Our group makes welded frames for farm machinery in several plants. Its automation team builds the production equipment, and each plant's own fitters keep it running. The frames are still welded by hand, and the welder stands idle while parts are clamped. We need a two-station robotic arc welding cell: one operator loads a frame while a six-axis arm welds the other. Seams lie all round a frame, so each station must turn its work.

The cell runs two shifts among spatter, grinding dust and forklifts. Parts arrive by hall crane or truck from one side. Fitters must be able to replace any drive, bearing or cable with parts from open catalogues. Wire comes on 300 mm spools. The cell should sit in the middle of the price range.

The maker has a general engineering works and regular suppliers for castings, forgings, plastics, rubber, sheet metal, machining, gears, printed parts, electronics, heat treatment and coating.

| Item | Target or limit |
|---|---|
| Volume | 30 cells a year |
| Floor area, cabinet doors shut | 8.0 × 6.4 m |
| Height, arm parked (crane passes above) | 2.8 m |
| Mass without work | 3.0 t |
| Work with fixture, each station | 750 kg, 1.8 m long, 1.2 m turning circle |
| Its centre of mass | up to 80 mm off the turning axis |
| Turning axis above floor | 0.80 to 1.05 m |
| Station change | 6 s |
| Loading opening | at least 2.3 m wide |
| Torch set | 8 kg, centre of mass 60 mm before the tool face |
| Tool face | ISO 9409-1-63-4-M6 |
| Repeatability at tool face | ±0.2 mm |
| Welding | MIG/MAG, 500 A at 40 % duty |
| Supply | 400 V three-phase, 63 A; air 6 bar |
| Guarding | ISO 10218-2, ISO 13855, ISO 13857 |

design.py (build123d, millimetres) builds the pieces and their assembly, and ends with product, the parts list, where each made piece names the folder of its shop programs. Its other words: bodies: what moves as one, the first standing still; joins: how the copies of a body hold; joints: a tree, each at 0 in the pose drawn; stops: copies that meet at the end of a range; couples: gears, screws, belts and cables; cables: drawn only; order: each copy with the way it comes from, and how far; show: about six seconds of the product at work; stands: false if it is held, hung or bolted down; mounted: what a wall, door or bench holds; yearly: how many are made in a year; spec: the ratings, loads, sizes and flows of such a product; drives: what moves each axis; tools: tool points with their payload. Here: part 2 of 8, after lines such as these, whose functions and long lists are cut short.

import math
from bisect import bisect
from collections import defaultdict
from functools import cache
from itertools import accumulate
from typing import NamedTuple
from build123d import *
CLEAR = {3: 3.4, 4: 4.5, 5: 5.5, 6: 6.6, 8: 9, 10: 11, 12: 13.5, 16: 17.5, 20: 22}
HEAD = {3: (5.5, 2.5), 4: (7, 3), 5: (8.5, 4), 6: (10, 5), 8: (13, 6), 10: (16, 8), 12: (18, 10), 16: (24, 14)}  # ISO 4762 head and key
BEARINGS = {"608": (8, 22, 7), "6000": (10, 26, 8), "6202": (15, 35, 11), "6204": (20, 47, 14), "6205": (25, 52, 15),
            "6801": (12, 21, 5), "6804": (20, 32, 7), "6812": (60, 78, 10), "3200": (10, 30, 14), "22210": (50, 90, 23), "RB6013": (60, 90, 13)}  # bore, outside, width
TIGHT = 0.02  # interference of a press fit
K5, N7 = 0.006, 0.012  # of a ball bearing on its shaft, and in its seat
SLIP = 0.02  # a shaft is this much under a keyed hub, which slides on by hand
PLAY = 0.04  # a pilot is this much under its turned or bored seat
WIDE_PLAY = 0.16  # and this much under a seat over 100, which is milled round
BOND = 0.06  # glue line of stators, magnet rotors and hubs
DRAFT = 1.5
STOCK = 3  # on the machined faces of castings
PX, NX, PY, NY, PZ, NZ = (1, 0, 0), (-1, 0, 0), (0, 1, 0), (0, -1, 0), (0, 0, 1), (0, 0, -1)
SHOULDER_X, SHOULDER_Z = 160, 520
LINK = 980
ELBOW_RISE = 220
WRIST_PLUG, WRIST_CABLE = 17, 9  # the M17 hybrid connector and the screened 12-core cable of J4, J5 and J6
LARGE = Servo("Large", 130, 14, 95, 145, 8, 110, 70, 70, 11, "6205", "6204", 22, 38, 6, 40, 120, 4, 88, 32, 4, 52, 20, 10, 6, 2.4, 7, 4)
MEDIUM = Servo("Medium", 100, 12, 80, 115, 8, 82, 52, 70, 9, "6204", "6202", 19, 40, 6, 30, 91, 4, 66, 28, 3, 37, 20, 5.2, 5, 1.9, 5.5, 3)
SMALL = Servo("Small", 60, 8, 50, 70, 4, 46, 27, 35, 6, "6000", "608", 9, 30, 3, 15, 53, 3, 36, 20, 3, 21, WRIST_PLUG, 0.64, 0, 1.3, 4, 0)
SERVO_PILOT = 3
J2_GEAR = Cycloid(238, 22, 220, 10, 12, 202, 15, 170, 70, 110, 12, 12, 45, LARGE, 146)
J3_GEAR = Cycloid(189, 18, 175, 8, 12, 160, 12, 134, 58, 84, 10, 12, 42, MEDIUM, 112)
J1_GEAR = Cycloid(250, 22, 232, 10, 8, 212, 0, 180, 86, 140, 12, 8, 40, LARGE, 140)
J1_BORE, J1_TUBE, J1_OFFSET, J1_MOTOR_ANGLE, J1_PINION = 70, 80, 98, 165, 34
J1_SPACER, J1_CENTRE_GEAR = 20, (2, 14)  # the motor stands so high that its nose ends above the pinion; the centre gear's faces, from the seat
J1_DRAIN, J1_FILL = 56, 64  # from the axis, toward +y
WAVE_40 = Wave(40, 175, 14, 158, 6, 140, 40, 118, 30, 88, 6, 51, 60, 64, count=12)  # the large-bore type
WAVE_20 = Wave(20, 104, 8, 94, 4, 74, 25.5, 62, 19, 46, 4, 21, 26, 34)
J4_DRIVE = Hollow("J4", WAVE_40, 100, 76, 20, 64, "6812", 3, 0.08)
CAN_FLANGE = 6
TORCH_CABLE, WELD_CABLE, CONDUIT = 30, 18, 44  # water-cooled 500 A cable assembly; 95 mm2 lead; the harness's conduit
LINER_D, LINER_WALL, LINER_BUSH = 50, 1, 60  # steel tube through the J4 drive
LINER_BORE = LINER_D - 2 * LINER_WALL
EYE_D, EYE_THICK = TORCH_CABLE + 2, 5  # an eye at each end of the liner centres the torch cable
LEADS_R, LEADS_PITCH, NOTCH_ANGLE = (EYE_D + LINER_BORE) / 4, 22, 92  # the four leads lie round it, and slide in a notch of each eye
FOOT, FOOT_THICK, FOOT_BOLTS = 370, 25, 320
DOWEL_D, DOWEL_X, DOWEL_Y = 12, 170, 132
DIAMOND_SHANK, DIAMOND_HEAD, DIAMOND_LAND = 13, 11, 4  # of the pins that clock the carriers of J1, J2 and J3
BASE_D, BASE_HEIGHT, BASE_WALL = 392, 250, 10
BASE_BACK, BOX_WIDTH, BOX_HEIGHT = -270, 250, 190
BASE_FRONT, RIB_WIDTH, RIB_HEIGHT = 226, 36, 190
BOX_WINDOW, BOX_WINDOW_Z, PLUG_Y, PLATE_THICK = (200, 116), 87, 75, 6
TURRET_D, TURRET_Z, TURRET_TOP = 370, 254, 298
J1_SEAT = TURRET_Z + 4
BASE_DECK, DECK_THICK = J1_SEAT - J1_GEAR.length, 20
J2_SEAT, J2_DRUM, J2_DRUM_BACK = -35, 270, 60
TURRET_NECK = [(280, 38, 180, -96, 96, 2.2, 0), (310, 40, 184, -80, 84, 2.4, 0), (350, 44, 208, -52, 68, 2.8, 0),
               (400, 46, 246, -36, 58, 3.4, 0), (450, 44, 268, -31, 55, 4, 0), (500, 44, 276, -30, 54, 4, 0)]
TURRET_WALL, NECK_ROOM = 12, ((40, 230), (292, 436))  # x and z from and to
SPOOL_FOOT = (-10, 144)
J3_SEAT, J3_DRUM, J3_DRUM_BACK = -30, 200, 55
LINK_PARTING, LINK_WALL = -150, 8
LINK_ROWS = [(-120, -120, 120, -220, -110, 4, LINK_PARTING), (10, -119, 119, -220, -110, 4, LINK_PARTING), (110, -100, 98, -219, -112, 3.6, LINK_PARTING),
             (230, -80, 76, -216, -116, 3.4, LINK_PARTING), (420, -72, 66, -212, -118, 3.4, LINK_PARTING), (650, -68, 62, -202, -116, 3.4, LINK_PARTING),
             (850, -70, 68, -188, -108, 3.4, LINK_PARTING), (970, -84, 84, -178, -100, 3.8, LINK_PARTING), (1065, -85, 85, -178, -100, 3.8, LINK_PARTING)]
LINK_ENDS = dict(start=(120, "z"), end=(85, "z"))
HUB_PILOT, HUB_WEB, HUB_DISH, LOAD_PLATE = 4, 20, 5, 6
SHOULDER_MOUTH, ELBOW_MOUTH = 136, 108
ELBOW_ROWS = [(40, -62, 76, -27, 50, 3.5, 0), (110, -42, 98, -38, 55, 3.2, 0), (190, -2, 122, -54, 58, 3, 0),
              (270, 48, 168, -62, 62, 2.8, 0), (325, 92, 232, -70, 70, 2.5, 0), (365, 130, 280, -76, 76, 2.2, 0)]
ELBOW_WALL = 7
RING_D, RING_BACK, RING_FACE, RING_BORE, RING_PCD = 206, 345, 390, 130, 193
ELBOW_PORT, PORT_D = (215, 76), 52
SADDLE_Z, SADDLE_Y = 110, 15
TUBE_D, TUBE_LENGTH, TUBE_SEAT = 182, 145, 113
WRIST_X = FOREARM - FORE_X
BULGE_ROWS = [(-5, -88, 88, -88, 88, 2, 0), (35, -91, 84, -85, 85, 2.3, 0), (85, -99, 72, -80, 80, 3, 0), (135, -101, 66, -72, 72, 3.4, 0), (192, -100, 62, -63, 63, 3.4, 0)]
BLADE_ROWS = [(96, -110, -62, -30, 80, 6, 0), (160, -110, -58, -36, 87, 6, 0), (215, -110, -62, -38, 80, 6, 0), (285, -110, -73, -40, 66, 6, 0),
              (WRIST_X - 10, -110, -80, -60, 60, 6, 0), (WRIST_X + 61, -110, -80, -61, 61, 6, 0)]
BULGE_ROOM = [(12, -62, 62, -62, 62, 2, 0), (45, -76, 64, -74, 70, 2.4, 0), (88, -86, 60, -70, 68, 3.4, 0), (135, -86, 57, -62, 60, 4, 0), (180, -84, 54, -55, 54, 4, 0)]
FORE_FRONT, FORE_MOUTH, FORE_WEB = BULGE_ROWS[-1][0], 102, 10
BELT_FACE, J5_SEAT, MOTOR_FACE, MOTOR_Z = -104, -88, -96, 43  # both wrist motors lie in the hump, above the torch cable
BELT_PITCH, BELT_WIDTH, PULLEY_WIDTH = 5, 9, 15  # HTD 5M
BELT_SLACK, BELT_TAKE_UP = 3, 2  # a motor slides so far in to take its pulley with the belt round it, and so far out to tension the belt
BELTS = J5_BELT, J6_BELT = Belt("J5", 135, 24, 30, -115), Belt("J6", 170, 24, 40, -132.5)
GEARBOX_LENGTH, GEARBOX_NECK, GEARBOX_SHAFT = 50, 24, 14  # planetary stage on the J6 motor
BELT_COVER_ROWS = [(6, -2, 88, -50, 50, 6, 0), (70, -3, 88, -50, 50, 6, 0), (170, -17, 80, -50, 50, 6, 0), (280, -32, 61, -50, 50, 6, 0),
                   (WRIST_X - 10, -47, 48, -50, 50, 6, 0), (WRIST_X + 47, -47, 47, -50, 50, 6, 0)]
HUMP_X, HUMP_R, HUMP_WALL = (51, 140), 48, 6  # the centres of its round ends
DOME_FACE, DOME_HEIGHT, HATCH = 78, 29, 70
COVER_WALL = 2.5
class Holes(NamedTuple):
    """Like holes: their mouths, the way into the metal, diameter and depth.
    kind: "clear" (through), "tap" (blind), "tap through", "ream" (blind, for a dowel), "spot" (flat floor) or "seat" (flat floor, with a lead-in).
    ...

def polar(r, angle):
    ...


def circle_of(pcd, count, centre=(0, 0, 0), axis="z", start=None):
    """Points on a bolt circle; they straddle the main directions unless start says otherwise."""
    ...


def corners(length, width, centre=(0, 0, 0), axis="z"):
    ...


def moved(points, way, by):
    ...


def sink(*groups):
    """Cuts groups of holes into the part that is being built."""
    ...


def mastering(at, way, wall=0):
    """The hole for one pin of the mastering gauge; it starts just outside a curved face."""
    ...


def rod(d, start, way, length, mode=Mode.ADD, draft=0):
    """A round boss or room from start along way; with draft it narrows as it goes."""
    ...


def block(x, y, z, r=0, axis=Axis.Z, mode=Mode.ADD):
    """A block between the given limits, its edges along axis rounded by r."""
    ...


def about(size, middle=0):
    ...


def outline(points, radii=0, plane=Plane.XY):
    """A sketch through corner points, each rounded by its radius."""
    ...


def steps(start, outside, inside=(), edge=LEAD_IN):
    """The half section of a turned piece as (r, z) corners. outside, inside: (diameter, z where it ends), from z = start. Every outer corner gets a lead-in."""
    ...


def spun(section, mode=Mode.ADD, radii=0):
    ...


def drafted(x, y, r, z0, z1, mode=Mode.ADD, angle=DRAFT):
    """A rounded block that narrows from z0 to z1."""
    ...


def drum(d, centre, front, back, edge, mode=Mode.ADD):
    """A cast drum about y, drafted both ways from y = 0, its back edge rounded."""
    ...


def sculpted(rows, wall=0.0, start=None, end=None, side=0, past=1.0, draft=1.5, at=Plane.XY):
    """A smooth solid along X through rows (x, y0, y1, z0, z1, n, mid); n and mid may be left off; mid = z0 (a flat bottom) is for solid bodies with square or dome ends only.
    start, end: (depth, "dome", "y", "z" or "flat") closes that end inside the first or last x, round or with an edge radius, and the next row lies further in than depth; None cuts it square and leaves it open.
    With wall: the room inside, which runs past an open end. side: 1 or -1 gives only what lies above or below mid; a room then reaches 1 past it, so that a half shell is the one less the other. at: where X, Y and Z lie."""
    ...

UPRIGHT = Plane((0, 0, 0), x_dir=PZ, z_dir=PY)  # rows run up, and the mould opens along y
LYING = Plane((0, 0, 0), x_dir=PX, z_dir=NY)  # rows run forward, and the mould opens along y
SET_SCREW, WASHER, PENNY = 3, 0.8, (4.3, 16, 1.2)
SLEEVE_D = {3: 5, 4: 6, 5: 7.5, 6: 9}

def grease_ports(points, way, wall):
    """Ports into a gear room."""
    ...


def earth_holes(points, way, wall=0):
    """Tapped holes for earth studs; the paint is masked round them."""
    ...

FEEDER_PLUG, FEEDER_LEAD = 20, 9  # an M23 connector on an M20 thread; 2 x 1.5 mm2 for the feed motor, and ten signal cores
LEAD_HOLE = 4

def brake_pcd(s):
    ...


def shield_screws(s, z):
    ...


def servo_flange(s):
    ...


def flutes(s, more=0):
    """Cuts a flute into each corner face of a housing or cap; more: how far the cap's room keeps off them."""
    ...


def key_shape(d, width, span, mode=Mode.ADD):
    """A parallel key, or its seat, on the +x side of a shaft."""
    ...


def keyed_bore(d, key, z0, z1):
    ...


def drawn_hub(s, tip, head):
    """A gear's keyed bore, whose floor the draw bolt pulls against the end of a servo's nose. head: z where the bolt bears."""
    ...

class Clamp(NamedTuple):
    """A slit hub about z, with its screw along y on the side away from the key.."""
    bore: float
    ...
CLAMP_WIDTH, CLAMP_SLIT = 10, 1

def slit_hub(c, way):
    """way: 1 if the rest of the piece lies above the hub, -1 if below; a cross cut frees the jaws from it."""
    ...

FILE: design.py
def through_brake(pcd, m, z, depth):
    sink(Holes(circle_of(pcd, 3, (0, 0, z)), PZ, CLEAR[m], depth), Holes([(pcd / 2, 0, z)], PZ, LEAD_HOLE, depth))


def brake_body(d, pcd, m, hub, z0, z1):
    disc = pcd - CLEAR[m] - 3
    spun(steps(z0, [(d, z1)], [(hub + 1, z0 + 2.5), (disc + 1, z0 + 6.5), (hub + 1, z1)], 0.3))
    through_brake(pcd, m, z0, z1 - z0)


def brake_disc(pcd, m, hub, bore, z0):
    spun(steps(z0 + 1, [(hub, z0 + 2.7), (pcd - CLEAR[m] - 3, z0 + 6.3), (hub, z0 + 12)], [(bore, z0 + 12)], 0.2))


@cache
def make_brake(s):
    with BuildPart() as brake:
        brake_body(s.brake, brake_pcd(s), s.brake_m, s.brake_bore + 7, s.brake_z, s.resolver_z)
    return brake.part


@cache
def make_brake_disc(s):
    with BuildPart() as disc:
        brake_disc(brake_pcd(s), s.brake_m, s.brake_bore + 7, s.brake_bore, s.brake_z)
        block((s.hub_flat + BOND / 2, s.brake_bore / 2 + 0.5), about(0.66 * s.brake_bore), (s.brake_z + 1.5, s.brake_z + 11.5))
    return disc.part


@cache
def make_resolver(s):
    with BuildPart() as stator:
        spun(steps(s.resolver_z, [(s.brake, s.resolver_z + 3), (s.resolver, s.resolver_z + 12)], [(round(0.6 * s.resolver) + 0.8, s.resolver_z + 12)], 0.3))
        through_brake(brake_pcd(s), s.brake_m, s.resolver_z, 3)
    return stator.part


@cache
def make_resolver_rotor(s):
    with BuildPart() as rotor:
        spun(steps(s.resolver_z, [(round(0.6 * s.resolver), s.resolver_z + 12)], [(s.brake_bore - 2, s.resolver_z + 12)], 0.3))
    return rotor.part


CAP_FLANGE, CAP_TOP, HOLLOW_CAP_FLOOR = 5, 5, 4


@cache
def make_servo_cap(s):
    screws, well = circle_of(s.cap_pcd, 4, (0, 0, s.brake_z), start=22.5), HEAD[s.cap_m][0] + 1
    with BuildPart() as cap:
        with BuildSketch(Plane.XY.offset(s.brake_z)):
            RegularPolygon(s.square / 2, 8, major_radius=False, rotation=22.5)
        extrude(amount=s.top - s.brake_z)
        chamfer(cap.edges().group_by(Axis.Z)[-1], 1.5)
        if s.flute:
            flutes(s)
        with BuildPart(mode=Mode.SUBTRACT):
            rod(s.square - 2 * COVER_WALL, (0, 0, s.brake_z), PZ, s.top - s.brake_z - CAP_TOP)
            if s.flute:
                flutes(s, COVER_WALL)
            for p in screws + shield_screws(s, s.brake_z):
                rod(well + 4, p, PZ, s.top, Mode.SUBTRACT)
        sink(Holes(shield_screws(s, s.brake_z), PZ, well, s.top))
        sink(Holes(screws, PZ, SLEEVE_D[s.cap_m], CAP_FLANGE), Holes(moved(screws, PZ, CAP_FLANGE), PZ, well, s.top), Holes([(0, 0, s.top)], NZ, s.plug_m + 0.4, CAP_TOP))
    return cap.part


# ================================================================ cycloidal reducers
def carrier_rows(g):
    """The carrier's two shoulders run in the case's angular-contact bearings."""
    low = 4 - g.sunk
    return low, [(g.carrier, low + 16), (g.carrier + 14, g.length - 26), (g.carrier, g.length)]


def carrier_threads(g):
    return Holes(circle_of(g.carrier_pcd, g.carrier_count, (0, 0, g.length)), NZ, g.carrier_m, 24, "tap")


def carrier_dowels(g):
    return Holes(circle_of(g.dowel_pcd, g.dowels, (0, 0, g.length), start=0), NZ, DOWEL_D, 12, "ream")


def case_holes(g):
    return circle_of(g.pcd, g.count, (0, 0, g.thick))


@cache
def make_gear_case(g):
    low, rows = carrier_rows(g)
    rooms = [(d + 0.6, z + (0.3 if d > g.carrier else -0.3)) for d, z in rows[:-1]] + [(g.carrier + 0.6, g.length - 6)]
    with BuildPart() as case:
        if g.sunk:
            spun(steps(-g.sunk, [(g.pilot - WIDE_PLAY, 0), (g.flange, g.thick), (g.pilot, g.length - 6)], rooms))
        else:  # the hollow unit is centred by its flange; on top are its centre gear and the sealed tube that keeps the grease from the cables
            outside = [(J1_TUBE - 2 * WIDE_PLAY, -J1_CENTRE_GEAR[1]), (2 * J1_OFFSET - J1_PINION - 1, -J1_CENTRE_GEAR[0]), (J1_BORE + 30, 0), (g.flange - WIDE_PLAY, g.thick), (g.pilot, g.length - 6)]
            spun(steps(-24, outside, [(J1_BORE, low - 0.3), *rooms]))
        sink(Holes(case_holes(g), NZ, CLEAR[g.m], g.thick))
    return case.part


@cache
def make_gear_carrier(g):
    low, rows = carrier_rows(g)
    with BuildPart() as carrier:
        spun(steps(low, [*rows[:-1], (g.carrier - WIDE_PLAY, g.length)], [] if g.sunk else [(J1_BORE, g.length)]))
        if g.sunk:
            rod(g.servo.nose + 15, (0, 0, low), PZ, 8 - low, Mode.SUBTRACT)
            rod(21, (0, 0, 8), PZ, g.length - 13, Mode.SUBTRACT)
        else:
            sink(Holes([(0, -J1_DRAIN, low)], PZ, 6, g.length))  # the grease's way out
        sink(carrier_threads(g), carrier_dowels(g))
    return carrier.part


def gear_ends(g):
    """z of an input gear's tip, and of the face under its draw bolt."""
    tip = -g.motor_back - g.length + 13 if g.sunk else 1.5 - g.motor_back - J1_SPACER
    return tip, tip if g.sunk else tip + g.servo.draw_m + 0.5


@cache
def make_gear_input(g):
    """The input gear, in its servo's coordinates. Its teeth stand on the end with the draw bolt's hole, beyond the hub with the bore and the keyway."""
    s, (tip, head) = g.servo, gear_ends(g)
    teeth = (20, -g.motor_back - 6) if g.sunk else (J1_PINION, J1_CENTRE_GEAR[1] + 1 - g.motor_back - J1_SPACER)
    with BuildPart() as gear:
        spun(steps(tip, [teeth, (s.nose + 14, -6)]))
        drawn_hub(s, tip, head)
    return gear.part


SPACER_SECTION = steps(-SERVO_PILOT, [(LARGE.pilot - PLAY, 0), (2 * LARGE.square, J1_SPACER)], [(J1_PINION + 10, J1_SPACER - SERVO_PILOT - 0.5), (LARGE.pilot, J1_SPACER)])
SPACER_CUTS = Holes(circle_of(LARGE.mount_pcd, 4), PZ, CLEAR[LARGE.mount_m], J1_SPACER)


@cache
def make_motor_spacer():
    """Between the turret and the J1 motor, with a pilot on each side.."""
    with BuildPart() as spacer:
        spun(SPACER_SECTION)
        block(about(LARGE.square), about(LARGE.square), (-SERVO_PILOT, J1_SPACER), mode=Mode.INTERSECT)
        sink(SPACER_CUTS)
    return spacer.part


# ================================================================ strain wave units and the hollow J4 motor
def wave_threads(w):
    return Holes(circle_of(w.out_pcd, w.count, (0, 0, w.out_z)), NZ, w.out_m, 2 * w.out_m + 2, "tap")


@cache
def make_wave_housing(w):
    with BuildPart() as housing:
        spun(steps(-w.depth, [(w.body - PLAY, 0), (w.flange, w.thick), (w.body, w.out_z - 3)], [(w.shaft + 0.9, 2), (w.out + 0.9, w.out_z - 3)]))
        sink(Holes(circle_of(w.pcd, w.count), PZ, CLEAR[w.m], w.thick))
    return housing.part


@cache
def make_wave_output(w):
    with BuildPart() as output:
        spun(steps(2.3, [(w.out - (WIDE_PLAY if w.out > 100 else PLAY), w.out_z)], [(w.shaft + 0.9, w.out_z)]))
        sink(wave_threads(w))
    return output.part


@cache
def make_wave_input(w):
    with BuildPart() as shaft:
        spun(steps(-w.depth - w.end_length, [(w.end, -w.depth - 0.4), (w.shaft, w.out_z - 1)], [(w.bore, w.out_z - 1)]))
    return shaft.part


def hollow_pcd(h):
    return BEARINGS[h.bearing][1] + 12


def can_section(h):
    w, outside = h.wave, BEARINGS[h.bearing][1]
    return steps(h.back_z, [(h.outside, -w.depth - 6), (w.body + 8, -CAN_FLANGE), (w.flange, 0)],
                 [(outside - 4, h.back_z + 3), (outside - N7, h.wall_z), (h.stator - 5, h.stack_z), (h.stator + BOND, -w.depth - 1), (w.body, 0)])


def can_cuts(h):
    return {"flange": Holes(circle_of(h.wave.pcd, h.wave.count, (0, 0, -CAN_FLANGE)), PZ, CLEAR[h.wave.m], CAN_FLANGE),
            "brake screws": Holes(circle_of(hollow_pcd(h), 3, (0, 0, h.back_z)), PZ, 3, h.wall_z - h.back_z, "tap through"),
            "leads": Holes([(hollow_pcd(h) / 2, 0, h.back_z)], PZ, LEAD_HOLE, h.wall_z - h.back_z)}


@cache
def make_motor_can(h):
    with BuildPart() as can:
        spun(can_section(h))
        sink(*can_cuts(h).values())
    return can.part


def hollow_shaft_section(h):
    w, bore = h.wave, BEARINGS[h.bearing][0]
    return steps(h.tail_z, [(bore - 2 - BOND, h.brake_z), (bore - 1 - BOND, h.back_z + 3), (bore + K5, h.wall_z), (bore + 3, h.stack_z),
                            (h.rotor_bore - BOND, h.stack_z + h.stack), (w.end + 2 * SET_SCREW, h.end_z + 12)], [(LINER_D + 2, h.end_z), (w.end - h.shrink, h.end_z + 12)], 0.3)


def hub_screw(h):
    """The set screw that secures the hub's press fit."""
    return Holes([(h.wave.end / 2 + SET_SCREW, 0, h.end_z + 6)], NX, 3, SET_SCREW + 0.5, "tap through")


@cache
def make_hollow_shaft(h):
    with BuildPart() as shaft:
        spun(hollow_shaft_section(h))
        sink(hub_screw(h))
    return shaft.part


@cache
def make_hollow_brake(h):
    with BuildPart() as brake:
        brake_body(hollow_pcd(h) + 8, hollow_pcd(h), 3, BEARINGS[h.bearing][0] + 5, h.brake_z, h.back_z)
    return brake.part


@cache
def make_hollow_brake_disc(h):
    bore = BEARINGS[h.bearing][0]
    with BuildPart() as disc:
        brake_disc(hollow_pcd(h), 3, bore + 5, bore - 1, h.brake_z)
    return disc.part


@cache
def make_hollow_resolver(h):
    with BuildPart() as stator:
        spun(steps(h.tail_z, [(hollow_pcd(h) + 8, h.brake_z)], [(BEARINGS[h.bearing][0] + 6.8, h.brake_z)], 0.3))
        through_brake(hollow_pcd(h), 3, h.tail_z, h.brake_z - h.tail_z)
    return stator.part


@cache
def make_hollow_resolver_rotor(h):
    bore = BEARINGS[h.bearing][0]
    with BuildPart() as rotor:
        spun(steps(h.tail_z, [(bore + 6, h.brake_z - 1)], [(bore - 2, h.brake_z - 1)], 0.3))
    return rotor.part


def hollow_plug_at(h):
    """Midway between the cap's hub and its wall, where the lock nut has room."""
    return round((LINER_D + h.outside) / 4 + 1), 0, h.cap_z


def liner_eye(z):
    """The way through either end of the liner, its notch toward +y. The leads' plugs pass the middle before the torch cable is drawn in."""
    with BuildSketch(Plane.XY.offset(z)) as eye:
        Circle(LINER_BORE / 2)
        Polygon((0, 0), *(polar(LINER_BORE, angle) for angle in about(NOTCH_ANGLE, 90)), align=None, mode=Mode.INTERSECT)
        Circle(EYE_D / 2)
        outward = eye.vertices().sort_by_distance((0, 0, 0))
        fillet(outward[2:], 3.5)
        fillet(eye.vertices().sort_by_distance((0, 0, 0))[:2], 2)
    return eye.sketch


@cache
def make_hollow_cap(h):
    """Covers brake and resolver; its hub carries the rear end of the liner, which turns with the forearm, and ends in the rear eye."""
    r, bore, floor = h.outside / 2, LINER_D / 2 + 0.2, h.cap_z + HOLLOW_CAP_FLOOR
    screws = circle_of(hollow_pcd(h), 3, (0, 0, h.cap_z))
    with BuildPart() as cap:
        spun([(bore, h.cap_z), (r, h.cap_z), (r, h.back_z - 0.3), (r - 2, h.back_z - 0.3), (r - 2, floor), (bore + 4, floor), (bore + 4, h.tail_z - 1.5), (bore, h.tail_z - 1.5)], radii=[0, 3, 0, 0, 0, 0, 0, 1])
        with BuildPart() as lip:
            rod(2 * bore + 8, (0, 0, h.cap_z), NZ, EYE_THICK)
            extrude(liner_eye(h.cap_z), amount=-EYE_THICK, mode=Mode.SUBTRACT)
            fillet([edge for face in lip.faces().filter_by(Axis.Z) for edge in face.inner_wires()[0].edges()], 1.5)
        for p in screws:
            rod(8, p, PZ, h.tail_z - h.cap_z)
        sink(Holes(screws, PZ, SLEEVE_D[3], h.tail_z - h.cap_z), Holes([hollow_plug_at(h)], PZ, WRIST_PLUG + 0.4, HOLLOW_CAP_FLOOR))
    return cap.part


LINER_BUSH_SECTION = steps(0, [(LINER_BUSH - BOND, FORE_WEB), (LINER_BUSH + 6, FORE_WEB + EYE_THICK)], [(LINER_D + 0.2, FORE_WEB), (EYE_D, FORE_WEB + EYE_THICK)], 1)


@cache
def make_liner():
    """Keeps the torch cable and the wrist motors' leads off the spinning shaft. From the face of the J4 output."""
    with BuildPart() as liner:
        rod(LINER_D, (0, 0, FORE_WEB), NZ, FORE_WEB + WAVE_40.out_z - J4_DRIVE.cap_z - 2)
        Hole(LINER_BORE / 2)
    return liner.part


@cache
def make_liner_bush():
    with BuildPart() as bush:
        spun(LINER_BUSH_SECTION)
        extrude(liner_eye(FORE_WEB), amount=EYE_THICK, mode=Mode.SUBTRACT)
    return bush.part


# ================================================================ arm: base
J1_CARRIER_SCREWS = circle_of(J1_GEAR.carrier_pcd, J1_GEAR.carrier_count, (0, 0, BASE_DECK - DECK_THICK))
PLATE_SCREWS = corners(BOX_WINDOW[0] + 24, BOX_WINDOW[1] + 24, (BASE_BACK, 0, BOX_WINDOW_Z), "x")
BASE_CUTS = {
    "bolts": Holes(corners(FOOT_BOLTS, FOOT_BOLTS), PZ, 18, FOOT_THICK),
    "bolt faces": Holes(corners(FOOT_BOLTS, FOOT_BOLTS, (0, 0, FOOT_THICK + 2)), NZ, 32, 4, "spot"),
    "dowels": Holes([(DOWEL_X, y, 0) for y in (-DOWEL_Y, DOWEL_Y)], PZ, DOWEL_D, 14, "ream"),
    "deck top": Holes([(0, 0, BASE_DECK + HUB_PILOT + STOCK)], NZ, J1_GEAR.carrier + 26, STOCK, "spot"),
    "carrier seat": Holes([(0, 0, BASE_DECK + HUB_PILOT)], NZ, J1_GEAR.carrier, HUB_PILOT, "seat"),
    "deck bottom": Holes([(0, 0, BASE_DECK - DECK_THICK - STOCK)], PZ, J1_GEAR.carrier - 10, STOCK, "spot"),
    "cable way": Holes([(0, 0, BASE_DECK)], NZ, J1_BORE, DECK_THICK, "spot"),
    "carrier screws": Holes(moved(J1_CARRIER_SCREWS, PZ, DECK_THICK), NZ, CLEAR[J1_GEAR.carrier_m], DECK_THICK),
    "drains": Holes(circle_of(BASE_D - 110, 4, (0, 0, BASE_DECK - 4)), NZ, 8, DECK_THICK),  # of the well
    "plate screws": Holes(PLATE_SCREWS, PX, 5, 8, "tap"),
    "carrier pin": Holes([(J1_GEAR.dowel_pcd / 2, 0, BASE_DECK)], NZ, DOWEL_D, DIAMOND_SHANK, "ream"),
    **grease_ports([(0, J1_DRAIN, BASE_DECK - DECK_THICK)], PZ, DECK_THICK),
    "earth stud": earth_holes([(0, -J1_DRAIN, BASE_DECK - DECK_THICK)], PZ),
    "mastering": mastering((0, BASE_D / 2 - 6, BASE_HEIGHT - 12), NY)}


@cache
def base_skin():
    with BuildPart() as skin:
        drafted(about(FOOT), about(FOOT), 25, -STOCK, FOOT_THICK)
        rod(BASE_D, (0, 0, -STOCK), PZ, BASE_HEIGHT + STOCK, draft=DRAFT)
        drafted((BASE_BACK - 5.8, -100), about(BOX_WIDTH), 14, -STOCK, BOX_HEIGHT, angle=1)
        drafted((BASE_D / 2 - 20, BASE_FRONT), about(RIB_WIDTH), 10, -STOCK, RIB_HEIGHT)  # front rib
        rod(BASE_D - 2 * BASE_WALL - 14, (0, 0, BASE_HEIGHT), NZ, BASE_HEIGHT - BASE_DECK + 4, Mode.SUBTRACT, 4)  # well of the reducer
        rod(J1_GEAR.carrier + 22, (0, 0, BASE_DECK - 5), PZ, 5 + HUB_PILOT + STOCK, draft=5)
    return skin.part


@cache
def base_room():
    roof = BASE_DECK - DECK_THICK - STOCK
    with BuildPart() as room:
        rod(BASE_D - 2 * BASE_WALL - 26, (0, 0, -STOCK), PZ, roof + STOCK, draft=DRAFT)
        drafted((BASE_BACK + 13, -100), about(BOX_WIDTH - 2 * BASE_WALL - 6), 12, -STOCK, roof + 14)
        rod(BASE_D - 2 * BASE_WALL, (0, 0, roof), PZ, 20, Mode.SUBTRACT)
        rod(BASE_D - 2 * BASE_WALL - 26, (0, 0, -STOCK), NZ, 40, draft=5)  # core print
    return room.part


@cache
def make_base():
    with BuildPart() as base:
        add(base_skin())
        add(base_room(), mode=Mode.SUBTRACT)
        block((-400, 400), (-400, 400), (-20, 0), mode=Mode.SUBTRACT)  # mounting face
        block((BASE_BACK - 20, BASE_BACK), (-200, 200), (0, BOX_HEIGHT), mode=Mode.SUBTRACT)  # face of the connector plate
        block((BASE_BACK, BASE_BACK + 22), about(BOX_WINDOW[0]), about(BOX_WINDOW[1], BOX_WINDOW_Z), 12, Axis.X, Mode.SUBTRACT)
        sink(*BASE_CUTS.values())
    return base.part


# ================================================================ arm: turret
J1_MOTOR_AT = (*polar(J1_OFFSET, J1_MOTOR_ANGLE), TURRET_TOP)
J2_MOTOR_Y = J2_SEAT + J2_GEAR.motor_back
SPOOL_FOOT_SCREWS = [(SPOOL_FOOT[0] + x, SPOOL_FOOT[1], TURRET_TOP) for x in (-28, 28)]
HOLDER_AT, HOLDER_M, HOLDER_FOOT = (-32, -150, TURRET_TOP), 5, 7
HOLDERS = {"Turret conduit holder": (0, 12, [(-17, 0, 0), (17, 0, 0)]), "Hub conduit holder": (45, 24, [(-7, -24, 0), (-7, 24, 0)])}  # tilt of the ring, post, and the screws of the foot
TURRET_HOLDER = Location(Plane(HOLDER_AT, x_dir=NY, z_dir=PZ))
TURRET_EARTH = (-12, -64, TURRET_TOP)  # for the lower arm's earth wire


def holder_screws(name, at=Location()):
    return [tuple((at * Pos(*p)).position) for p in HOLDERS[name][2]]


TURRET_CUTS = {
    "J1 seat": Holes([(0, 0, TURRET_Z)], PZ, J1_GEAR.flange, J1_SEAT - TURRET_Z, "seat"),
    "gear room": Holes([(0, 0, J1_SEAT)], PZ, 2 * J1_OFFSET - J1_PINION + 8, 17, "spot"),
    "pinion room": Holes([(*J1_MOTOR_AT[:2], J1_SEAT)], PZ, J1_PINION + 6, TURRET_TOP - J1_SEAT, "spot"),
    "tube seat": Holes([(0, 0, J1_SEAT + 17)], PZ, J1_TUBE, 8, "seat"),
    "cable way": Holes([(0, 0, J1_SEAT + 25)], PZ, J1_BORE - 10, 22, "spot"),
    "J1 screws": Holes(circle_of(J1_GEAR.pcd, J1_GEAR.count, (0, 0, J1_SEAT), start=J1_MOTOR_ANGLE + 22.5), PZ, J1_GEAR.m, 21, "tap"),
    "J1 motor seat": Holes([J1_MOTOR_AT], NZ, LARGE.pilot, SERVO_PILOT + 0.5, "seat"),
    "J1 motor screws": Holes(circle_of(LARGE.mount_pcd, 4, J1_MOTOR_AT, start=J1_MOTOR_ANGLE + 45), NZ, LARGE.mount_m, 18, "tap"),
    "spool screws": Holes(SPOOL_FOOT_SCREWS, NZ, 8, 18, "tap"),
    "J2 face": Holes([(SHOULDER_X, J2_SEAT - 12, SHOULDER_Z)], PY, J2_DRUM + 10, 12, "spot"),
    "J2 seat": Holes([(SHOULDER_X, J2_SEAT, SHOULDER_Z)], PY, J2_GEAR.pilot, J2_GEAR.sunk + 1, "seat"),
    "J2 screws": Holes(circle_of(J2_GEAR.pcd, J2_GEAR.count, (SHOULDER_X, J2_SEAT, SHOULDER_Z), "y"), PY, J2_GEAR.m, 21, "tap"),
    "J2 motor face": Holes([(SHOULDER_X, J2_MOTOR_Y + STOCK, SHOULDER_Z)], NY, 184, STOCK, "spot"),
    "J2 motor seat": Holes([(SHOULDER_X, J2_MOTOR_Y, SHOULDER_Z)], NY, LARGE.pilot, SERVO_PILOT + 0.5, "seat"),
    "J2 shaft room": Holes([(SHOULDER_X, J2_MOTOR_Y, SHOULDER_Z)], NY, 50, J2_GEAR.motor_back - J2_GEAR.sunk, "spot"),
    "J2 motor screws": Holes(circle_of(LARGE.mount_pcd, 4, (SHOULDER_X, J2_MOTOR_Y, SHOULDER_Z), "y"), NY, LARGE.mount_m, 18, "tap"),
    "spot faces": Holes(moved([TURRET_EARTH, (0, J1_FILL, TURRET_TOP)], PZ, 8), NZ, 20, 8, "spot"),
    "holder screws": Holes(holder_screws("Turret conduit holder", TURRET_HOLDER), NZ, HOLDER_M, 11, "tap"),
    "earth stud": Holes([TURRET_EARTH], NZ, 4, 8, "tap"),
    **{f"J1 {name}": holes for name, holes in grease_ports([(0, J1_FILL, TURRET_TOP)], NZ, TURRET_TOP - J1_SEAT - 17).items()},
    **{f"J2 {name}": holes for name, holes in grease_ports(circle_of(LARGE.square + 26, 2, (SHOULDER_X, J2_MOTOR_Y, SHOULDER_Z), "y"), NY, J2_GEAR.motor_back - J2_GEAR.sunk).items()},
    "J1 mastering": mastering((0, TURRET_D / 2, TURRET_Z + 24), NY),
    "J2 mastering": mastering((SHOULDER_X + J2_DRUM / 2, -15, SHOULDER_Z), NX)}
J1_MOTOR_FACE, SPOOL_FACE, HOLDER_FACE = LARGE.square + 8, (112, 70), (32, 56)  # milled flats on top of the disc


@cache
def turret_skin():
    r, slope = TURRET_D / 2, TURRET_D / 2 * math.tan(math.radians(1))
    low, high = TURRET_Z - 2.5, TURRET_TOP + 2
    with BuildPart() as skin:
        spun([(0, low - 8), (r, low - 8), (r, high - 6), (r - 22, high + 8), (0, high + 8)], radii=[0, 0, 10, 0, 0])
        extrude(outline([(-r - 1, low), (0, low - slope), (r + 1, low), (r + 1, high), (0, high + slope), (-r - 1, high)], 0, Plane.YZ), amount=r + 1, both=True, mode=Mode.INTERSECT)
        add(sculpted(TURRET_NECK, at=UPRIGHT))
        drum(J2_DRUM, (SHOULDER_X, SHOULDER_Z), J2_SEAT - STOCK, J2_DRUM_BACK, 16)
        rod(206, (SHOULDER_X, J2_DRUM_BACK, SHOULDER_Z), NY, J2_DRUM_BACK - J2_MOTOR_Y - STOCK, Mode.SUBTRACT, 4)  # well of the motor
        rod(J2_GEAR.pilot - 2 * STOCK, (SHOULDER_X, J2_SEAT - STOCK, SHOULDER_Z), PY, J2_GEAR.sunk + 1, Mode.SUBTRACT, 5)
    return skin.part


@cache
def turret_room():
    """The gear room, and a groove round it that opens into the hollow neck."""
    low, roof = TURRET_Z - 2.5, J1_SEAT + 13
    gear, inner, outer = J1_OFFSET - J1_PINION / 2 + 1.5, J1_GEAR.flange / 2 + 3.5, TURRET_D / 2 - 13
    with BuildPart() as room:
        add(sculpted(TURRET_NECK, TURRET_WALL, at=UPRIGHT))
        block(NECK_ROOM[0], (-100, 100), NECK_ROOM[1], mode=Mode.INTERSECT)
        rod(J2_DRUM - 10, (SHOULDER_X, -100, SHOULDER_Z), PY, 200, Mode.SUBTRACT)
        block((inner + 3, outer - 8), about(76), (roof - 10, TURRET_TOP), 10)
        spun([(0, low - 35), (outer, low - 35), (outer, low), (outer - 1, roof), (inner + 1, roof), (inner, low), (gear, low), (gear - 1, roof), (0, roof)], radii=[0, 0, 0, 6, 3, 0, 0, 3, 0])
    return room.part


@cache
def make_turret():
    with BuildPart() as turret:
        add(turret_skin())
        add(turret_room(), mode=Mode.SUBTRACT)
        block((-200, 200), (-200, 200), (TURRET_Z - 20, TURRET_Z), mode=Mode.SUBTRACT)
        with BuildSketch(Plane.XY.offset(TURRET_TOP)):
            with Locations(J1_MOTOR_AT[:2]):
                RectangleRounded(J1_MOTOR_FACE, J1_MOTOR_FACE, 11, rotation=J1_MOTOR_ANGLE)
            with Locations(SPOOL_FOOT):
                RectangleRounded(*SPOOL_FACE, 11)
            with Locations(HOLDER_AT[:2]):
                RectangleRounded(*HOLDER_FACE, 11)
        extrude(amount=8, mode=Mode.SUBTRACT)
        sink(*TURRET_CUTS.values())
    return turret.part


# ================================================================ arm: lower arm
LINK_HUBS = [(0, J2_SEAT - J2_GEAR.length, J2_GEAR, SHOULDER_MOUTH), (LINK, J3_SEAT - J3_GEAR.length, J3_GEAR, ELBOW_MOUTH)]  # z, y of the carrier's face


def hub_cuts(z, y, gear, mouth):
    return {"face": Holes([(0, y + HUB_PILOT + STOCK, z)], NY, gear.carrier + 26, STOCK, "spot"),
            "seat": Holes([(0, y + HUB_PILOT, z)], NY, gear.carrier, HUB_PILOT, "seat"),
            "vent": Holes([(0, y - HUB_DISH, z)], NY, 8, HUB_WEB - 2 * HUB_DISH),
            "floor": Holes([(0, y - HUB_WEB - STOCK, z)], PY, mouth - 4, STOCK, "spot"),
            "screws": Holes(circle_of(gear.carrier_pcd, gear.carrier_count, (0, y, z), "y"), NY, CLEAR[gear.carrier_m], HUB_WEB),
            "pin": Holes([(gear.dowel_pcd / 2, y, z)], NY, DOWEL_D, DIAMOND_SHANK, "ream"),
            "mastering": mastering((LINK_ROWS[-1][1], LINK_PARTING, z), PX, LINK_WALL) if z else mastering((LINK_ROWS[0][2], LINK_PARTING, z), NX, LINK_WALL)}


HUB_HOLDER = {gear: Pos(0, 0, LOAD_PLATE) * Rot(0, 0, turn) for gear, turn in ((J2_GEAR, 90), (J3_GEAR, -125))}  # on its load plate; it looks the way the harness goes
LINK_EARTH = HUB_HOLDER[J2_GEAR] * Pos(30, -22, 0)


def load_plate_cuts(gear):
    return [Holes(circle_of(gear.carrier_pcd, gear.carrier_count, (0, 0, LOAD_PLATE)), NZ, CLEAR[gear.carrier_m], LOAD_PLATE),
            Holes(holder_screws("Hub conduit holder", HUB_HOLDER[gear]), NZ, HOLDER_M, LOAD_PLATE, "tap through"),
            *[Holes([tuple(LINK_EARTH.position)], NZ, 4, LOAD_PLATE, "tap through")] * (gear is J2_GEAR)]


@cache
def make_load_plate(gear, mouth):
    """Spreads the preload of a hub's class 12.9 screws over the casting, and carries the conduit's holder.."""
    with BuildPart() as plate:
        rod(mouth - 6, (0, 0, 0), PZ, LOAD_PLATE)
        sink(*load_plate_cuts(gear))
    return plate.part


def holder_ring(name):
    """The middle of a holder's ring, and its axis."""
    tilt, post, _ = HOLDERS[name]
    (high, out), (x, z) = polar(CONDUIT / 2 + 4, tilt), polar(1, -tilt)
    return (out, 0, post + high), (x, 0, z)

@cache
def make_conduit_holder(name):
    """Two screws clock its foot. It grips the conduit, and its star insert the lines; the insert, the ring's hinge and the foot's steel bushes are left out."""
    (_, post, screws), (middle, axis) = HOLDERS[name], holder_ring(name)
    with BuildPart() as holder:
        with BuildSketch():
            SlotCenterPoint((Vector(screws[0]) + Vector(screws[1])) / 2, screws[0], 16)
            Circle(14)
        extrude(amount=HOLDER_FOOT)
        rod(18, (0, 0, 0), PZ, post + 2)
        sink(Holes(screws, PZ, CLEAR[HOLDER_M], HOLDER_FOOT))
        rod(CONDUIT + 12, moved([middle], axis, -10)[0], axis, 20)
        rod(CONDUIT, moved([middle], axis, -30)[0], axis, 60, Mode.SUBTRACT)
    return holder.part


# The lines through J1: diameter and place round the weld cable
LINES = {"J3": (9, 0), "J2": (11, 39), "gas": (6, 74), "J4": (WRIST_CABLE, 106), "J1": (11, 145), "J5": (WRIST_CABLE, 185), "control": (FEEDER_LEAD, 224), "J6": (WRIST_CABLE, 263),
         "water out": (6, 297), "water back": (6, 326)}
LINES_R, SEAL_SQUEEZE, SEAL_THICK = 20, 1.5, 8


@cache
def make_harness_seal():
    """Shuts the turret's cable way against spatter, and grips each line.."""
    with BuildPart() as seal:
        with BuildSketch():
            Circle((TURRET_CUTS["cable way"].d + SEAL_SQUEEZE) / 2)
            Circle(WELD_CABLE / 2, mode=Mode.SUBTRACT)
            for d, angle in LINES.values():
                with Locations(polar(LINES_R, angle)):
                    Circle(d / 2, mode=Mode.SUBTRACT)
        extrude(amount=SEAL_THICK)
    return seal.part


@cache
def link_skin():
    with BuildPart() as skin:
        add(sculpted(LINK_ROWS, at=UPRIGHT, **LINK_ENDS))
        for z, y, gear, mouth in LINK_HUBS:
            rod(gear.carrier + 24, (0, LINK_PARTING + 2, z), PY, y + HUB_PILOT + STOCK - LINK_PARTING - 2, draft=3)
            rod(mouth / 2, (0, y + HUB_PILOT + STOCK, z), NY, HUB_PILOT + STOCK + HUB_DISH, Mode.SUBTRACT, 30)
    return skin.part


@cache
def link_room():
    """The inside, with the two mouths through which the harness enters and leaves."""
    with BuildPart() as room:
        add(sculpted(LINK_ROWS, LINK_WALL, at=UPRIGHT, **LINK_ENDS))
        for z, y, gear, mouth in LINK_HUBS:
            rod(gear.carrier + 6, (0, y + 10, z), NY, HUB_WEB + STOCK + 10, Mode.SUBTRACT, 10)
            rod(mouth / 2, (0, y - HUB_WEB - STOCK - 1, z), PY, STOCK + 1 + HUB_DISH, draft=30)
            rod(mouth, (0, LINK_PARTING - 8, z), NY, 100, draft=DRAFT)
    return room.part


@cache
def make_lower_arm():
    with BuildPart() as link:
        add(link_skin())
        add(link_room(), mode=Mode.SUBTRACT)
        for hub in LINK_HUBS:
            sink(*hub_cuts(*hub).values())
    return link.part


# ================================================================ arm: elbow
J3_MOTOR_Y = J3_SEAT + J3_GEAR.motor_back
SADDLE_SCREWS = [(x, SADDLE_Y, SADDLE_Z) for x in (-24, 24)]
ELBOW_CUTS = {
    "J3 face": Holes([(0, J3_SEAT - 12, 0)], PY, J3_DRUM + 6, 12, "spot"),
    "J3 seat": Holes([(0, J3_SEAT, 0)], PY, J3_GEAR.pilot, J3_GEAR.sunk + 1, "seat"),
    "J3 screws": Holes(circle_of(J3_GEAR.pcd, J3_GEAR.count, (0, J3_SEAT, 0), "y"), PY, J3_GEAR.m, 16, "tap"),
    "motor face": Holes([(0, J3_MOTOR_Y + STOCK, 0)], NY, 140, STOCK, "spot"),
    "motor seat": Holes([(0, J3_MOTOR_Y, 0)], NY, MEDIUM.pilot, SERVO_PILOT + 0.5, "seat"),
    "shaft room": Holes([(0, J3_MOTOR_Y, 0)], NY, 44, J3_GEAR.motor_back - J3_GEAR.sunk, "spot"),
    "motor screws": Holes(circle_of(MEDIUM.mount_pcd, 4, (0, J3_MOTOR_Y, 0), "y"), NY, MEDIUM.mount_m, 18, "tap"),
    "tube seat": Holes([(RING_FACE, 0, ELBOW_RISE)], NX, TUBE_D - 4, 4, "seat"),
    "tube screws": Holes(circle_of(RING_PCD, 8, (RING_FACE, 0, ELBOW_RISE), "x"), NX, 6, 14, "tap"),
    "saddle screws": Holes(SADDLE_SCREWS, NZ, 8, 14, "tap"),
    **grease_ports(circle_of(MEDIUM.square + 20, 2, (0, J3_MOTOR_Y, 0), "y"), NY, J3_GEAR.motor_back - J3_GEAR.sunk),
    "mastering": mastering((-J3_DRUM / 2, -10, 0), PX)}


@cache
def elbow_skin():
    lean = RING_D / 2 * math.tan(math.radians(1))
    with BuildPart() as skin:
        with BuildPart() as ring:  # carries the J4 tube
            section = [(RING_BACK - 22, 0), (RING_BACK - 22, 46), (RING_BACK, RING_D / 2), (RING_FACE + 8, RING_D / 2), (RING_FACE + 8, 0)]
            revolve(outline(section, [0, 0, 18, 0, 0], Plane((0, 0, ELBOW_RISE))), Axis((0, 0, ELBOW_RISE), PX))
            extrude(outline([(0, -RING_D / 2 - 1), (RING_FACE + STOCK, -RING_D / 2 - 1), (RING_FACE + STOCK + lean, 0), (RING_FACE + STOCK, RING_D / 2 + 1), (0, RING_D / 2 + 1)]), amount=400, mode=Mode.INTERSECT)
        add(sculpted(ELBOW_ROWS, at=LYING).mirror(Plane.XZ))
        drum(J3_DRUM, (0, 0), J3_SEAT - STOCK, J3_DRUM_BACK, 12)
        pad = [(-24, 80), (-24, SADDLE_Z + 2.5), (0, SADDLE_Z + STOCK), (44, SADDLE_Z + 2), (44, 80)]
        with BuildPart():  # carries the feeder
            extrude(outline(pad, 0, Plane.YZ), amount=48, both=True)
            extrude(outline([(-47, 0), (-46, -25), (46, -25), (47, 0), (45.5, 45), (-45.5, 45)]), amount=120, mode=Mode.INTERSECT)
        rod(156, (0, J3_DRUM_BACK + 4, 0), NY, J3_DRUM_BACK + 4 - J3_MOTOR_Y - STOCK, Mode.SUBTRACT, 7)  # well of the motor
        rod(J3_GEAR.pilot - 2 * STOCK, (0, J3_SEAT - STOCK, 0), PY, J3_GEAR.sunk + 1, Mode.SUBTRACT, 5)
    return skin.part


@cache
def elbow_room():
    with BuildPart() as room:
        add(sculpted(ELBOW_ROWS, ELBOW_WALL, at=LYING).mirror(Plane.XZ))
        block((0, 0.38 * J3_DRUM), (-100, 100), (-100, 200), mode=Mode.SUBTRACT)
        rod(J3_DRUM, (0, -100, 0), PY, 200, Mode.SUBTRACT)
        rod(RING_BORE, (RING_BACK + 2, 0, ELBOW_RISE), PX, RING_FACE - RING_BACK + 50)
        rod(64, (RING_BACK - 70, 0, ELBOW_RISE + 4), PX, 80)  # the torch cable enters here
        for way in (PY, NY):
            rod(PORT_D + 3, (ELBOW_PORT[0], 0, ELBOW_PORT[1]), way, 95, draft=DRAFT)
    return room.part


@cache
def make_elbow():
    with BuildPart() as elbow:
        add(elbow_skin())
        add(elbow_room(), mode=Mode.SUBTRACT)
        block((RING_FACE, RING_FACE + 20), (-120, 120), about(240, ELBOW_RISE), mode=Mode.SUBTRACT)
        block((-55, 55), (-40, 60), (SADDLE_Z, SADDLE_Z + 10), mode=Mode.SUBTRACT)
        sink(*ELBOW_CUTS.values())
    return elbow.part


# ================================================================ arm: forearm
BELT_COVER_SCREWS = [(x, BELT_FACE, z) for x, *heights in ((92, 2, 81), (215, -16, 66), (335, -34, 46)) for z in heights]
HUMP_MIDDLE, HUMP_SPAN = sum(HUMP_X) / 2, HUMP_X[1] - HUMP_X[0]
DOME_HOLES = (60, 2 * HUMP_R - 15)
DOME_SCREWS = corners(*DOME_HOLES, (HUMP_MIDDLE, DOME_FACE, MOTOR_Z), "y")
MOTOR_TRAVEL = BELT_SLACK + BELT_TAKE_UP
MOTOR_SLOTS = [(b.motor_x + (BELT_SLACK - BELT_TAKE_UP) / 2, MOTOR_FACE, MOTOR_Z) for b in BELTS]


def motor_screws(b, x):
    """A wrist motor stands square to its belt, so that a straight key reaches its four screws between and beside the belts' runs."""
    return circle_of(SMALL.mount_pcd, 4, (x, BELT_FACE, MOTOR_Z), "y", 45 - b.slant)


FORE_CUTS = {
    "J4 seat": Holes([(-2, 0, 0)], PX, WAVE_40.out, 2, "seat"),
    "J4 floor": Holes([(FORE_WEB + 9, 0, 0)], NX, FORE_MOUTH - 2, 9, "spot"),
    "cable way": Holes([(0, 0, 0)], PX, LINER_BUSH, FORE_WEB, "seat"),
    "J4 screws": Holes(circle_of(WAVE_40.out_pcd, WAVE_40.count, axis="x"), PX, CLEAR[WAVE_40.out_m], FORE_WEB),
    "J5 face": Holes([(WRIST_X, J5_SEAT + 14, 0)], NY, 132, 14, "spot"),
    "J5 seat": Holes([(WRIST_X, J5_SEAT, 0)], NY, WAVE_20.body, J5_SEAT - BELT_FACE, "seat"),
    "J5 screws": Holes(circle_of(WAVE_20.pcd, WAVE_20.count, (WRIST_X, J5_SEAT, 0), "y"), NY, WAVE_20.m, 10, "tap"),
    "motor face": Holes(moved(MOTOR_SLOTS, PY, 5), NY, 82, 5, "spot", travel=MOTOR_TRAVEL),
    "motor seat": Holes(MOTOR_SLOTS, NY, SMALL.pilot, MOTOR_FACE - BELT_FACE, "seat", travel=MOTOR_TRAVEL),
    "motor screws": Holes([p for b, (x, _, _) in zip(BELTS, MOTOR_SLOTS) for p in motor_screws(b, x)], PY, CLEAR[SMALL.mount_m], MOTOR_FACE - BELT_FACE, travel=MOTOR_TRAVEL),
    "cover screws": Holes(BELT_COVER_SCREWS, PY, 4, 7.5, "tap"),
    "dome face": Holes([(HUMP_MIDDLE, DOME_FACE + 10, MOTOR_Z)], NY, 2 * HUMP_R + 2, 10, "spot", travel=HUMP_SPAN),
    "dome screws": Holes(DOME_SCREWS, NY, 4, 8, "tap"),
    "J4 mastering": mastering((5, 0, BULGE_ROWS[0][3]), PZ),
    "J5 mastering": mastering((WRIST_X, (BELT_FACE + J5_SEAT) / 2, BLADE_ROWS[-1][3]), PZ)}
BLADE_POCKET = ((205, 315), (-8, 38), 16)  # x and z from and to, depth


def hump_outline(r, y):
    """The outline round both wrist motors, at y; it is extruded toward -y."""
    with BuildSketch(Plane.XZ.offset(-y)) as hump:
        with Locations((HUMP_MIDDLE, MOTOR_Z)):
            SlotCenterToCenter(HUMP_SPAN, 2 * r)
    return hump.sketch


@cache
def forearm_skin():
    with BuildPart() as skin:
        add(sculpted(BULGE_ROWS, end=(8, "flat")))
        back, front = BULGE_ROWS[0][0] + 0.1, FORE_FRONT - 0.1
        extrude(outline([(back, 0), (back + 1.6, -92), (front - 1.6, -92), (front, 0), (front - 1.6, 92), (back + 1.6, 92)], 0, Plane.XZ), amount=110, both=True, mode=Mode.INTERSECT)  # draft
        add(sculpted(BLADE_ROWS, start=(30, "y"), end=(61, "y")))
        with BuildPart():  # hump of the wrist motors
            x0, x1, y0, y1, top = HUMP_X[0] - HUMP_R - 1, HUMP_X[1] + HUMP_R + 1, BELT_FACE - STOCK - 1, DOME_FACE + STOCK + 1, MOTOR_Z + HUMP_R
            extrude(outline([(x0 + 0.5, -14), (x1 - 0.5, -14), (x1, 0), (x1 - 2, top), (x0 + 2, top), (x0, 0)], [10, 10, 0, HUMP_R - 2, HUMP_R - 2, 0], Plane.XZ), amount=120, both=True)
            extrude(outline([(y0 + 2, -100), (y1 - 2, -100), (y1, 0), (y1 - 2, 100), (y0 + 2, 100), (y0, 0)], 0, Plane.YZ), amount=200, both=True, mode=Mode.INTERSECT)
    return skin.part


@cache
def forearm_room():
    with BuildPart() as room:
        add(sculpted(BULGE_ROOM))
        extrude(hump_outline(HUMP_R - HUMP_WALL, DOME_FACE - 12), amount=DOME_FACE - 12 - MOTOR_FACE - STOCK)
        rod(FORE_MOUTH, (FORE_FRONT - 30, 0, 0), PX, 70)
        block(about(HUMP_SPAN + HATCH, HUMP_MIDDLE), (DOME_FACE - 12, DOME_FACE + 45), about(HATCH, MOTOR_Z), 13, Axis.Y)
    return room.part


@cache
def make_forearm():
    along, across, depth = BLADE_POCKET
    with BuildPart() as forearm:
        add(forearm_skin())
        add(forearm_room(), mode=Mode.SUBTRACT)
        block((-20, -2), (-120, 120), (-120, 120), mode=Mode.SUBTRACT)
        block((-20, 480), (BELT_FACE - 20, BELT_FACE), (-100, 100), mode=Mode.SUBTRACT)
        block(along, (BELT_FACE, BELT_FACE + depth), across, 11, Axis.Y, Mode.SUBTRACT)
        sink(*FORE_CUTS.values())
    return forearm.part


# ================================================================ arm: J4 tube, from the face of the elbow's ring
TUBE_FLANGE = 8
TUBE_SECTION = steps(-3.5, [(TUBE_D - 4 - WIDE_PLAY, 0), (RING_D - 2, TUBE_FLANGE), (TUBE_D, TUBE_LENGTH)],
                     [(TUBE_D - 14, TUBE_SEAT - 14), (WAVE_40.body + 8.2, TUBE_SEAT), (WAVE_40.flange + 1, TUBE_LENGTH)])
TUBE_CUTS = {"flange": Holes(circle_of(RING_PCD, 8, (0, 0, TUBE_FLANGE)), NZ, CLEAR[6], TUBE_FLANGE),
             "reducer screws": Holes(circle_of(WAVE_40.pcd, WAVE_40.count, (0, 0, TUBE_SEAT)), NZ, WAVE_40.m, 14, "tap through"),
             "mastering": mastering((TUBE_D / 2, 0, TUBE_SEAT - 7), NX)}


@cache
def make_j4_tube():
    with BuildPart() as tube:
        spun(TUBE_SECTION)
        sink(*TUBE_CUTS.values())
    return tube.part


# ================================================================ arm: wrist belts, J6 gearbox and the forearm's covers
def pitch_radius(teeth):
    return teeth * BELT_PITCH / (2 * math.pi)


BELT_LAND, BELT_BACK, BELT_TOOTH = 0.57, 1.17, 1.9  # HTD 5M


PULLEY_SCREW = Holes([(WAVE_20.end / 2 + 7, 0, PULLEY_WIDTH / 2)], NX, 3, 7.5, "tap through")
J5_CLAMP, J6_CLAMP = (Clamp(bore, m, -CLAMP_SLIT - CLAMP_WIDTH / 2) for bore, m in ((SMALL.nose, 3), (GEARBOX_SHAFT, 4)))
PULLEY_BOSS, PULLEY_RECESS = 4, 3  # of the J6 wrist pulley


def pulley_rim(teeth, start=0, hub=()):
    """The toothed rim runs from z = 0 to its width. hub: the rows below it, from start."""
    r = pitch_radius(teeth) - BELT_LAND
    spun(steps(start, [*hub, (2 * r + 6, 1.5), (2 * r, PULLEY_WIDTH - 1.5), (2 * r + 6, PULLEY_WIDTH)], edge=0.3))
    add([Solid.make_cylinder(1.55, PULLEY_WIDTH - 3, Plane(p)) for p in circle_of(2 * r - 1, teeth, (0, 0, 1.5), start=0)], mode=Mode.SUBTRACT)


@cache
def make_motor_pulley(teeth, clamp, key):
    """It slides onto its keyed shaft, and its hub is clamped."""
    start = -CLAMP_SLIT - CLAMP_WIDTH
    with BuildPart() as pulley:
        pulley_rim(teeth, start, [(clamp.outside, 0)])
        keyed_bore(clamp.bore, key, start, PULLEY_WIDTH)
        slit_hub(clamp, 1)
    return pulley.part


@cache
def make_wrist_pulley():
    """Shrunk on the J5 reducer and secured by a set screw."""
    with BuildPart() as pulley:
        pulley_rim(J5_BELT.large)
        Hole(WAVE_20.end / 2 - TIGHT)
        sink(PULLEY_SCREW)
    return pulley.part


@cache
def make_j6_wrist_pulley():
    """It slides onto its keyed shaft; a draw bolt pulls its boss against the inner ring of the bearing."""
    with BuildPart() as pulley:
        pulley_rim(J6_BELT.large, -PULLEY_BOSS, [(DRIVE_SHAFT_D + 2.8, 0.5 - PULLEY_BOSS), (WAVE_20.bore - 1.5, 0)])
        keyed_bore(DRIVE_SHAFT_D, DRIVE_SHAFT_KEY, -PULLEY_BOSS, PULLEY_WIDTH)
        rod(PENNY[1] + 1, (0, 0, PULLEY_WIDTH), NZ, PULLEY_RECESS, Mode.SUBTRACT)
    return pulley.part


@cache
def make_belt(drive):
    """Round the small pulley at the origin and the large one on +x. Its teeth in the pulleys' grooves are left out."""
    small, large = (pitch_radius(n) for n in (drive.small, drive.large))
    lean = math.asin((large - small) / drive.centres)

    def loop(offset):
        a, b = small + offset, large + offset
        p, q = (-a * math.sin(lean), a * math.cos(lean)), (drive.centres - b * math.sin(lean), b * math.cos(lean))
        with BuildLine() as line:
            Line(p, q)
            ThreePointArc(q, (drive.centres + b, 0), (q[0], -q[1]))
            Line((q[0], -q[1]), (p[0], -p[1]))
            ThreePointArc((p[0], -p[1]), (-a, 0), p)
        return line.wire()

    with BuildPart() as belt:
        with BuildSketch():
            add(Face(loop(BELT_BACK), [loop(-BELT_LAND)]))
            with Locations(*[(x, side * ((small - BELT_LAND - 0.4) / math.cos(lean) + x * math.tan(lean))) for x in range(15, round(drive.centres) - 15, BELT_PITCH) for side in (-1, 1)]):
                Circle(BELT_TOOTH - 0.4)
        extrude(amount=BELT_WIDTH / 2, both=True)
    return belt.part


GEARBOX_THREADS = [Holes(circle_of(SMALL.mount_pcd, 4, (0, 0, z)), way, SMALL.mount_m, 10, "tap") for z, way in ((0, NZ), (-GEARBOX_LENGTH, PZ))]
GEARBOX_TIP, GEARBOX_CARRIER = J6_BELT.y - PULLEY_WIDTH - MOTOR_FACE - GEARBOX_LENGTH, (-46, -35)
GEARBOX_CLAMP = Clamp(SMALL.nose, 3, -6 - CLAMP_WIDTH / 2)


@cache
def make_gearbox_case():
    """In its servo's coordinates, like its two shafts.."""
    with BuildPart() as case:
        extrude(servo_flange(SMALL), amount=-GEARBOX_LENGTH)
        spun(steps(-GEARBOX_LENGTH - GEARBOX_NECK, [(40, -GEARBOX_LENGTH - 6), (SMALL.pilot - PLAY, 1 - GEARBOX_LENGTH)]))
        Hole(GEARBOX_SHAFT / 2 + 0.2)
        sink(Holes([(0, 0, 0)], NZ, SMALL.pilot, SERVO_PILOT + 0.5, "seat"), Holes([(0, 0, 0)], NZ, 24.6, 0.3 - GEARBOX_CARRIER[0], "spot"), *GEARBOX_THREADS)
        sink(Holes([GEARBOX_CLAMP.head], PY, 6.5, SMALL.square / 2))  # way to the clamp's screw; its dust plug is left out
    return case.part


@cache
def make_gearbox_input():
    with BuildPart() as sun:
        spun(steps(GEARBOX_CARRIER[1] + 0.5, [(GEARBOX_CLAMP.outside, -6)]))
        keyed_bore(SMALL.nose, SMALL.key, -SMALL.nose_length - 1, -6)
        slit_hub(GEARBOX_CLAMP, -1)
    return sun.part


@cache
def make_gearbox_output():
    with BuildPart() as carrier:
        spun(steps(GEARBOX_TIP, [(GEARBOX_SHAFT - SLIP, GEARBOX_CARRIER[0]), (24, GEARBOX_CARRIER[1])]))
        key_shape(GEARBOX_SHAFT, 5, (GEARBOX_TIP + 1, GEARBOX_TIP + 17))
    return carrier.part


COVER_BOSS = 8  # under the screw heads
BELT_COVER_ENDS = dict(start=(45, "z"), end=(47, "z"))
BELT_COVER_LIE = Rot(0, 43, 0)  # from corner to corner of the sintering chamber
BELT_COVER_HOLES = [tuple((BELT_COVER_LIE * Pos(*p)).position) for p in BELT_COVER_SCREWS]


@cache
def make_belt_cover():
    face, screws = Plane(BELT_COVER_LIE * LYING.offset(-BELT_FACE).location), BELT_COVER_HOLES
    with BuildPart() as cover:
        add(sculpted(BELT_COVER_ROWS, side=1, at=face, **BELT_COVER_ENDS))
        with BuildPart(mode=Mode.SUBTRACT):
            add(sculpted(BELT_COVER_ROWS, COVER_WALL, side=1, at=face, **BELT_COVER_ENDS))
            for p in screws:
                rod(12, (p[0], p[1] + 2, p[2]), NY, 60, Mode.SUBTRACT)
        sink(Holes(screws, NY, SLEEVE_D[4], COVER_BOSS), Holes(moved(screws, NY, COVER_BOSS), NY, 8, 50))
    return cover.part
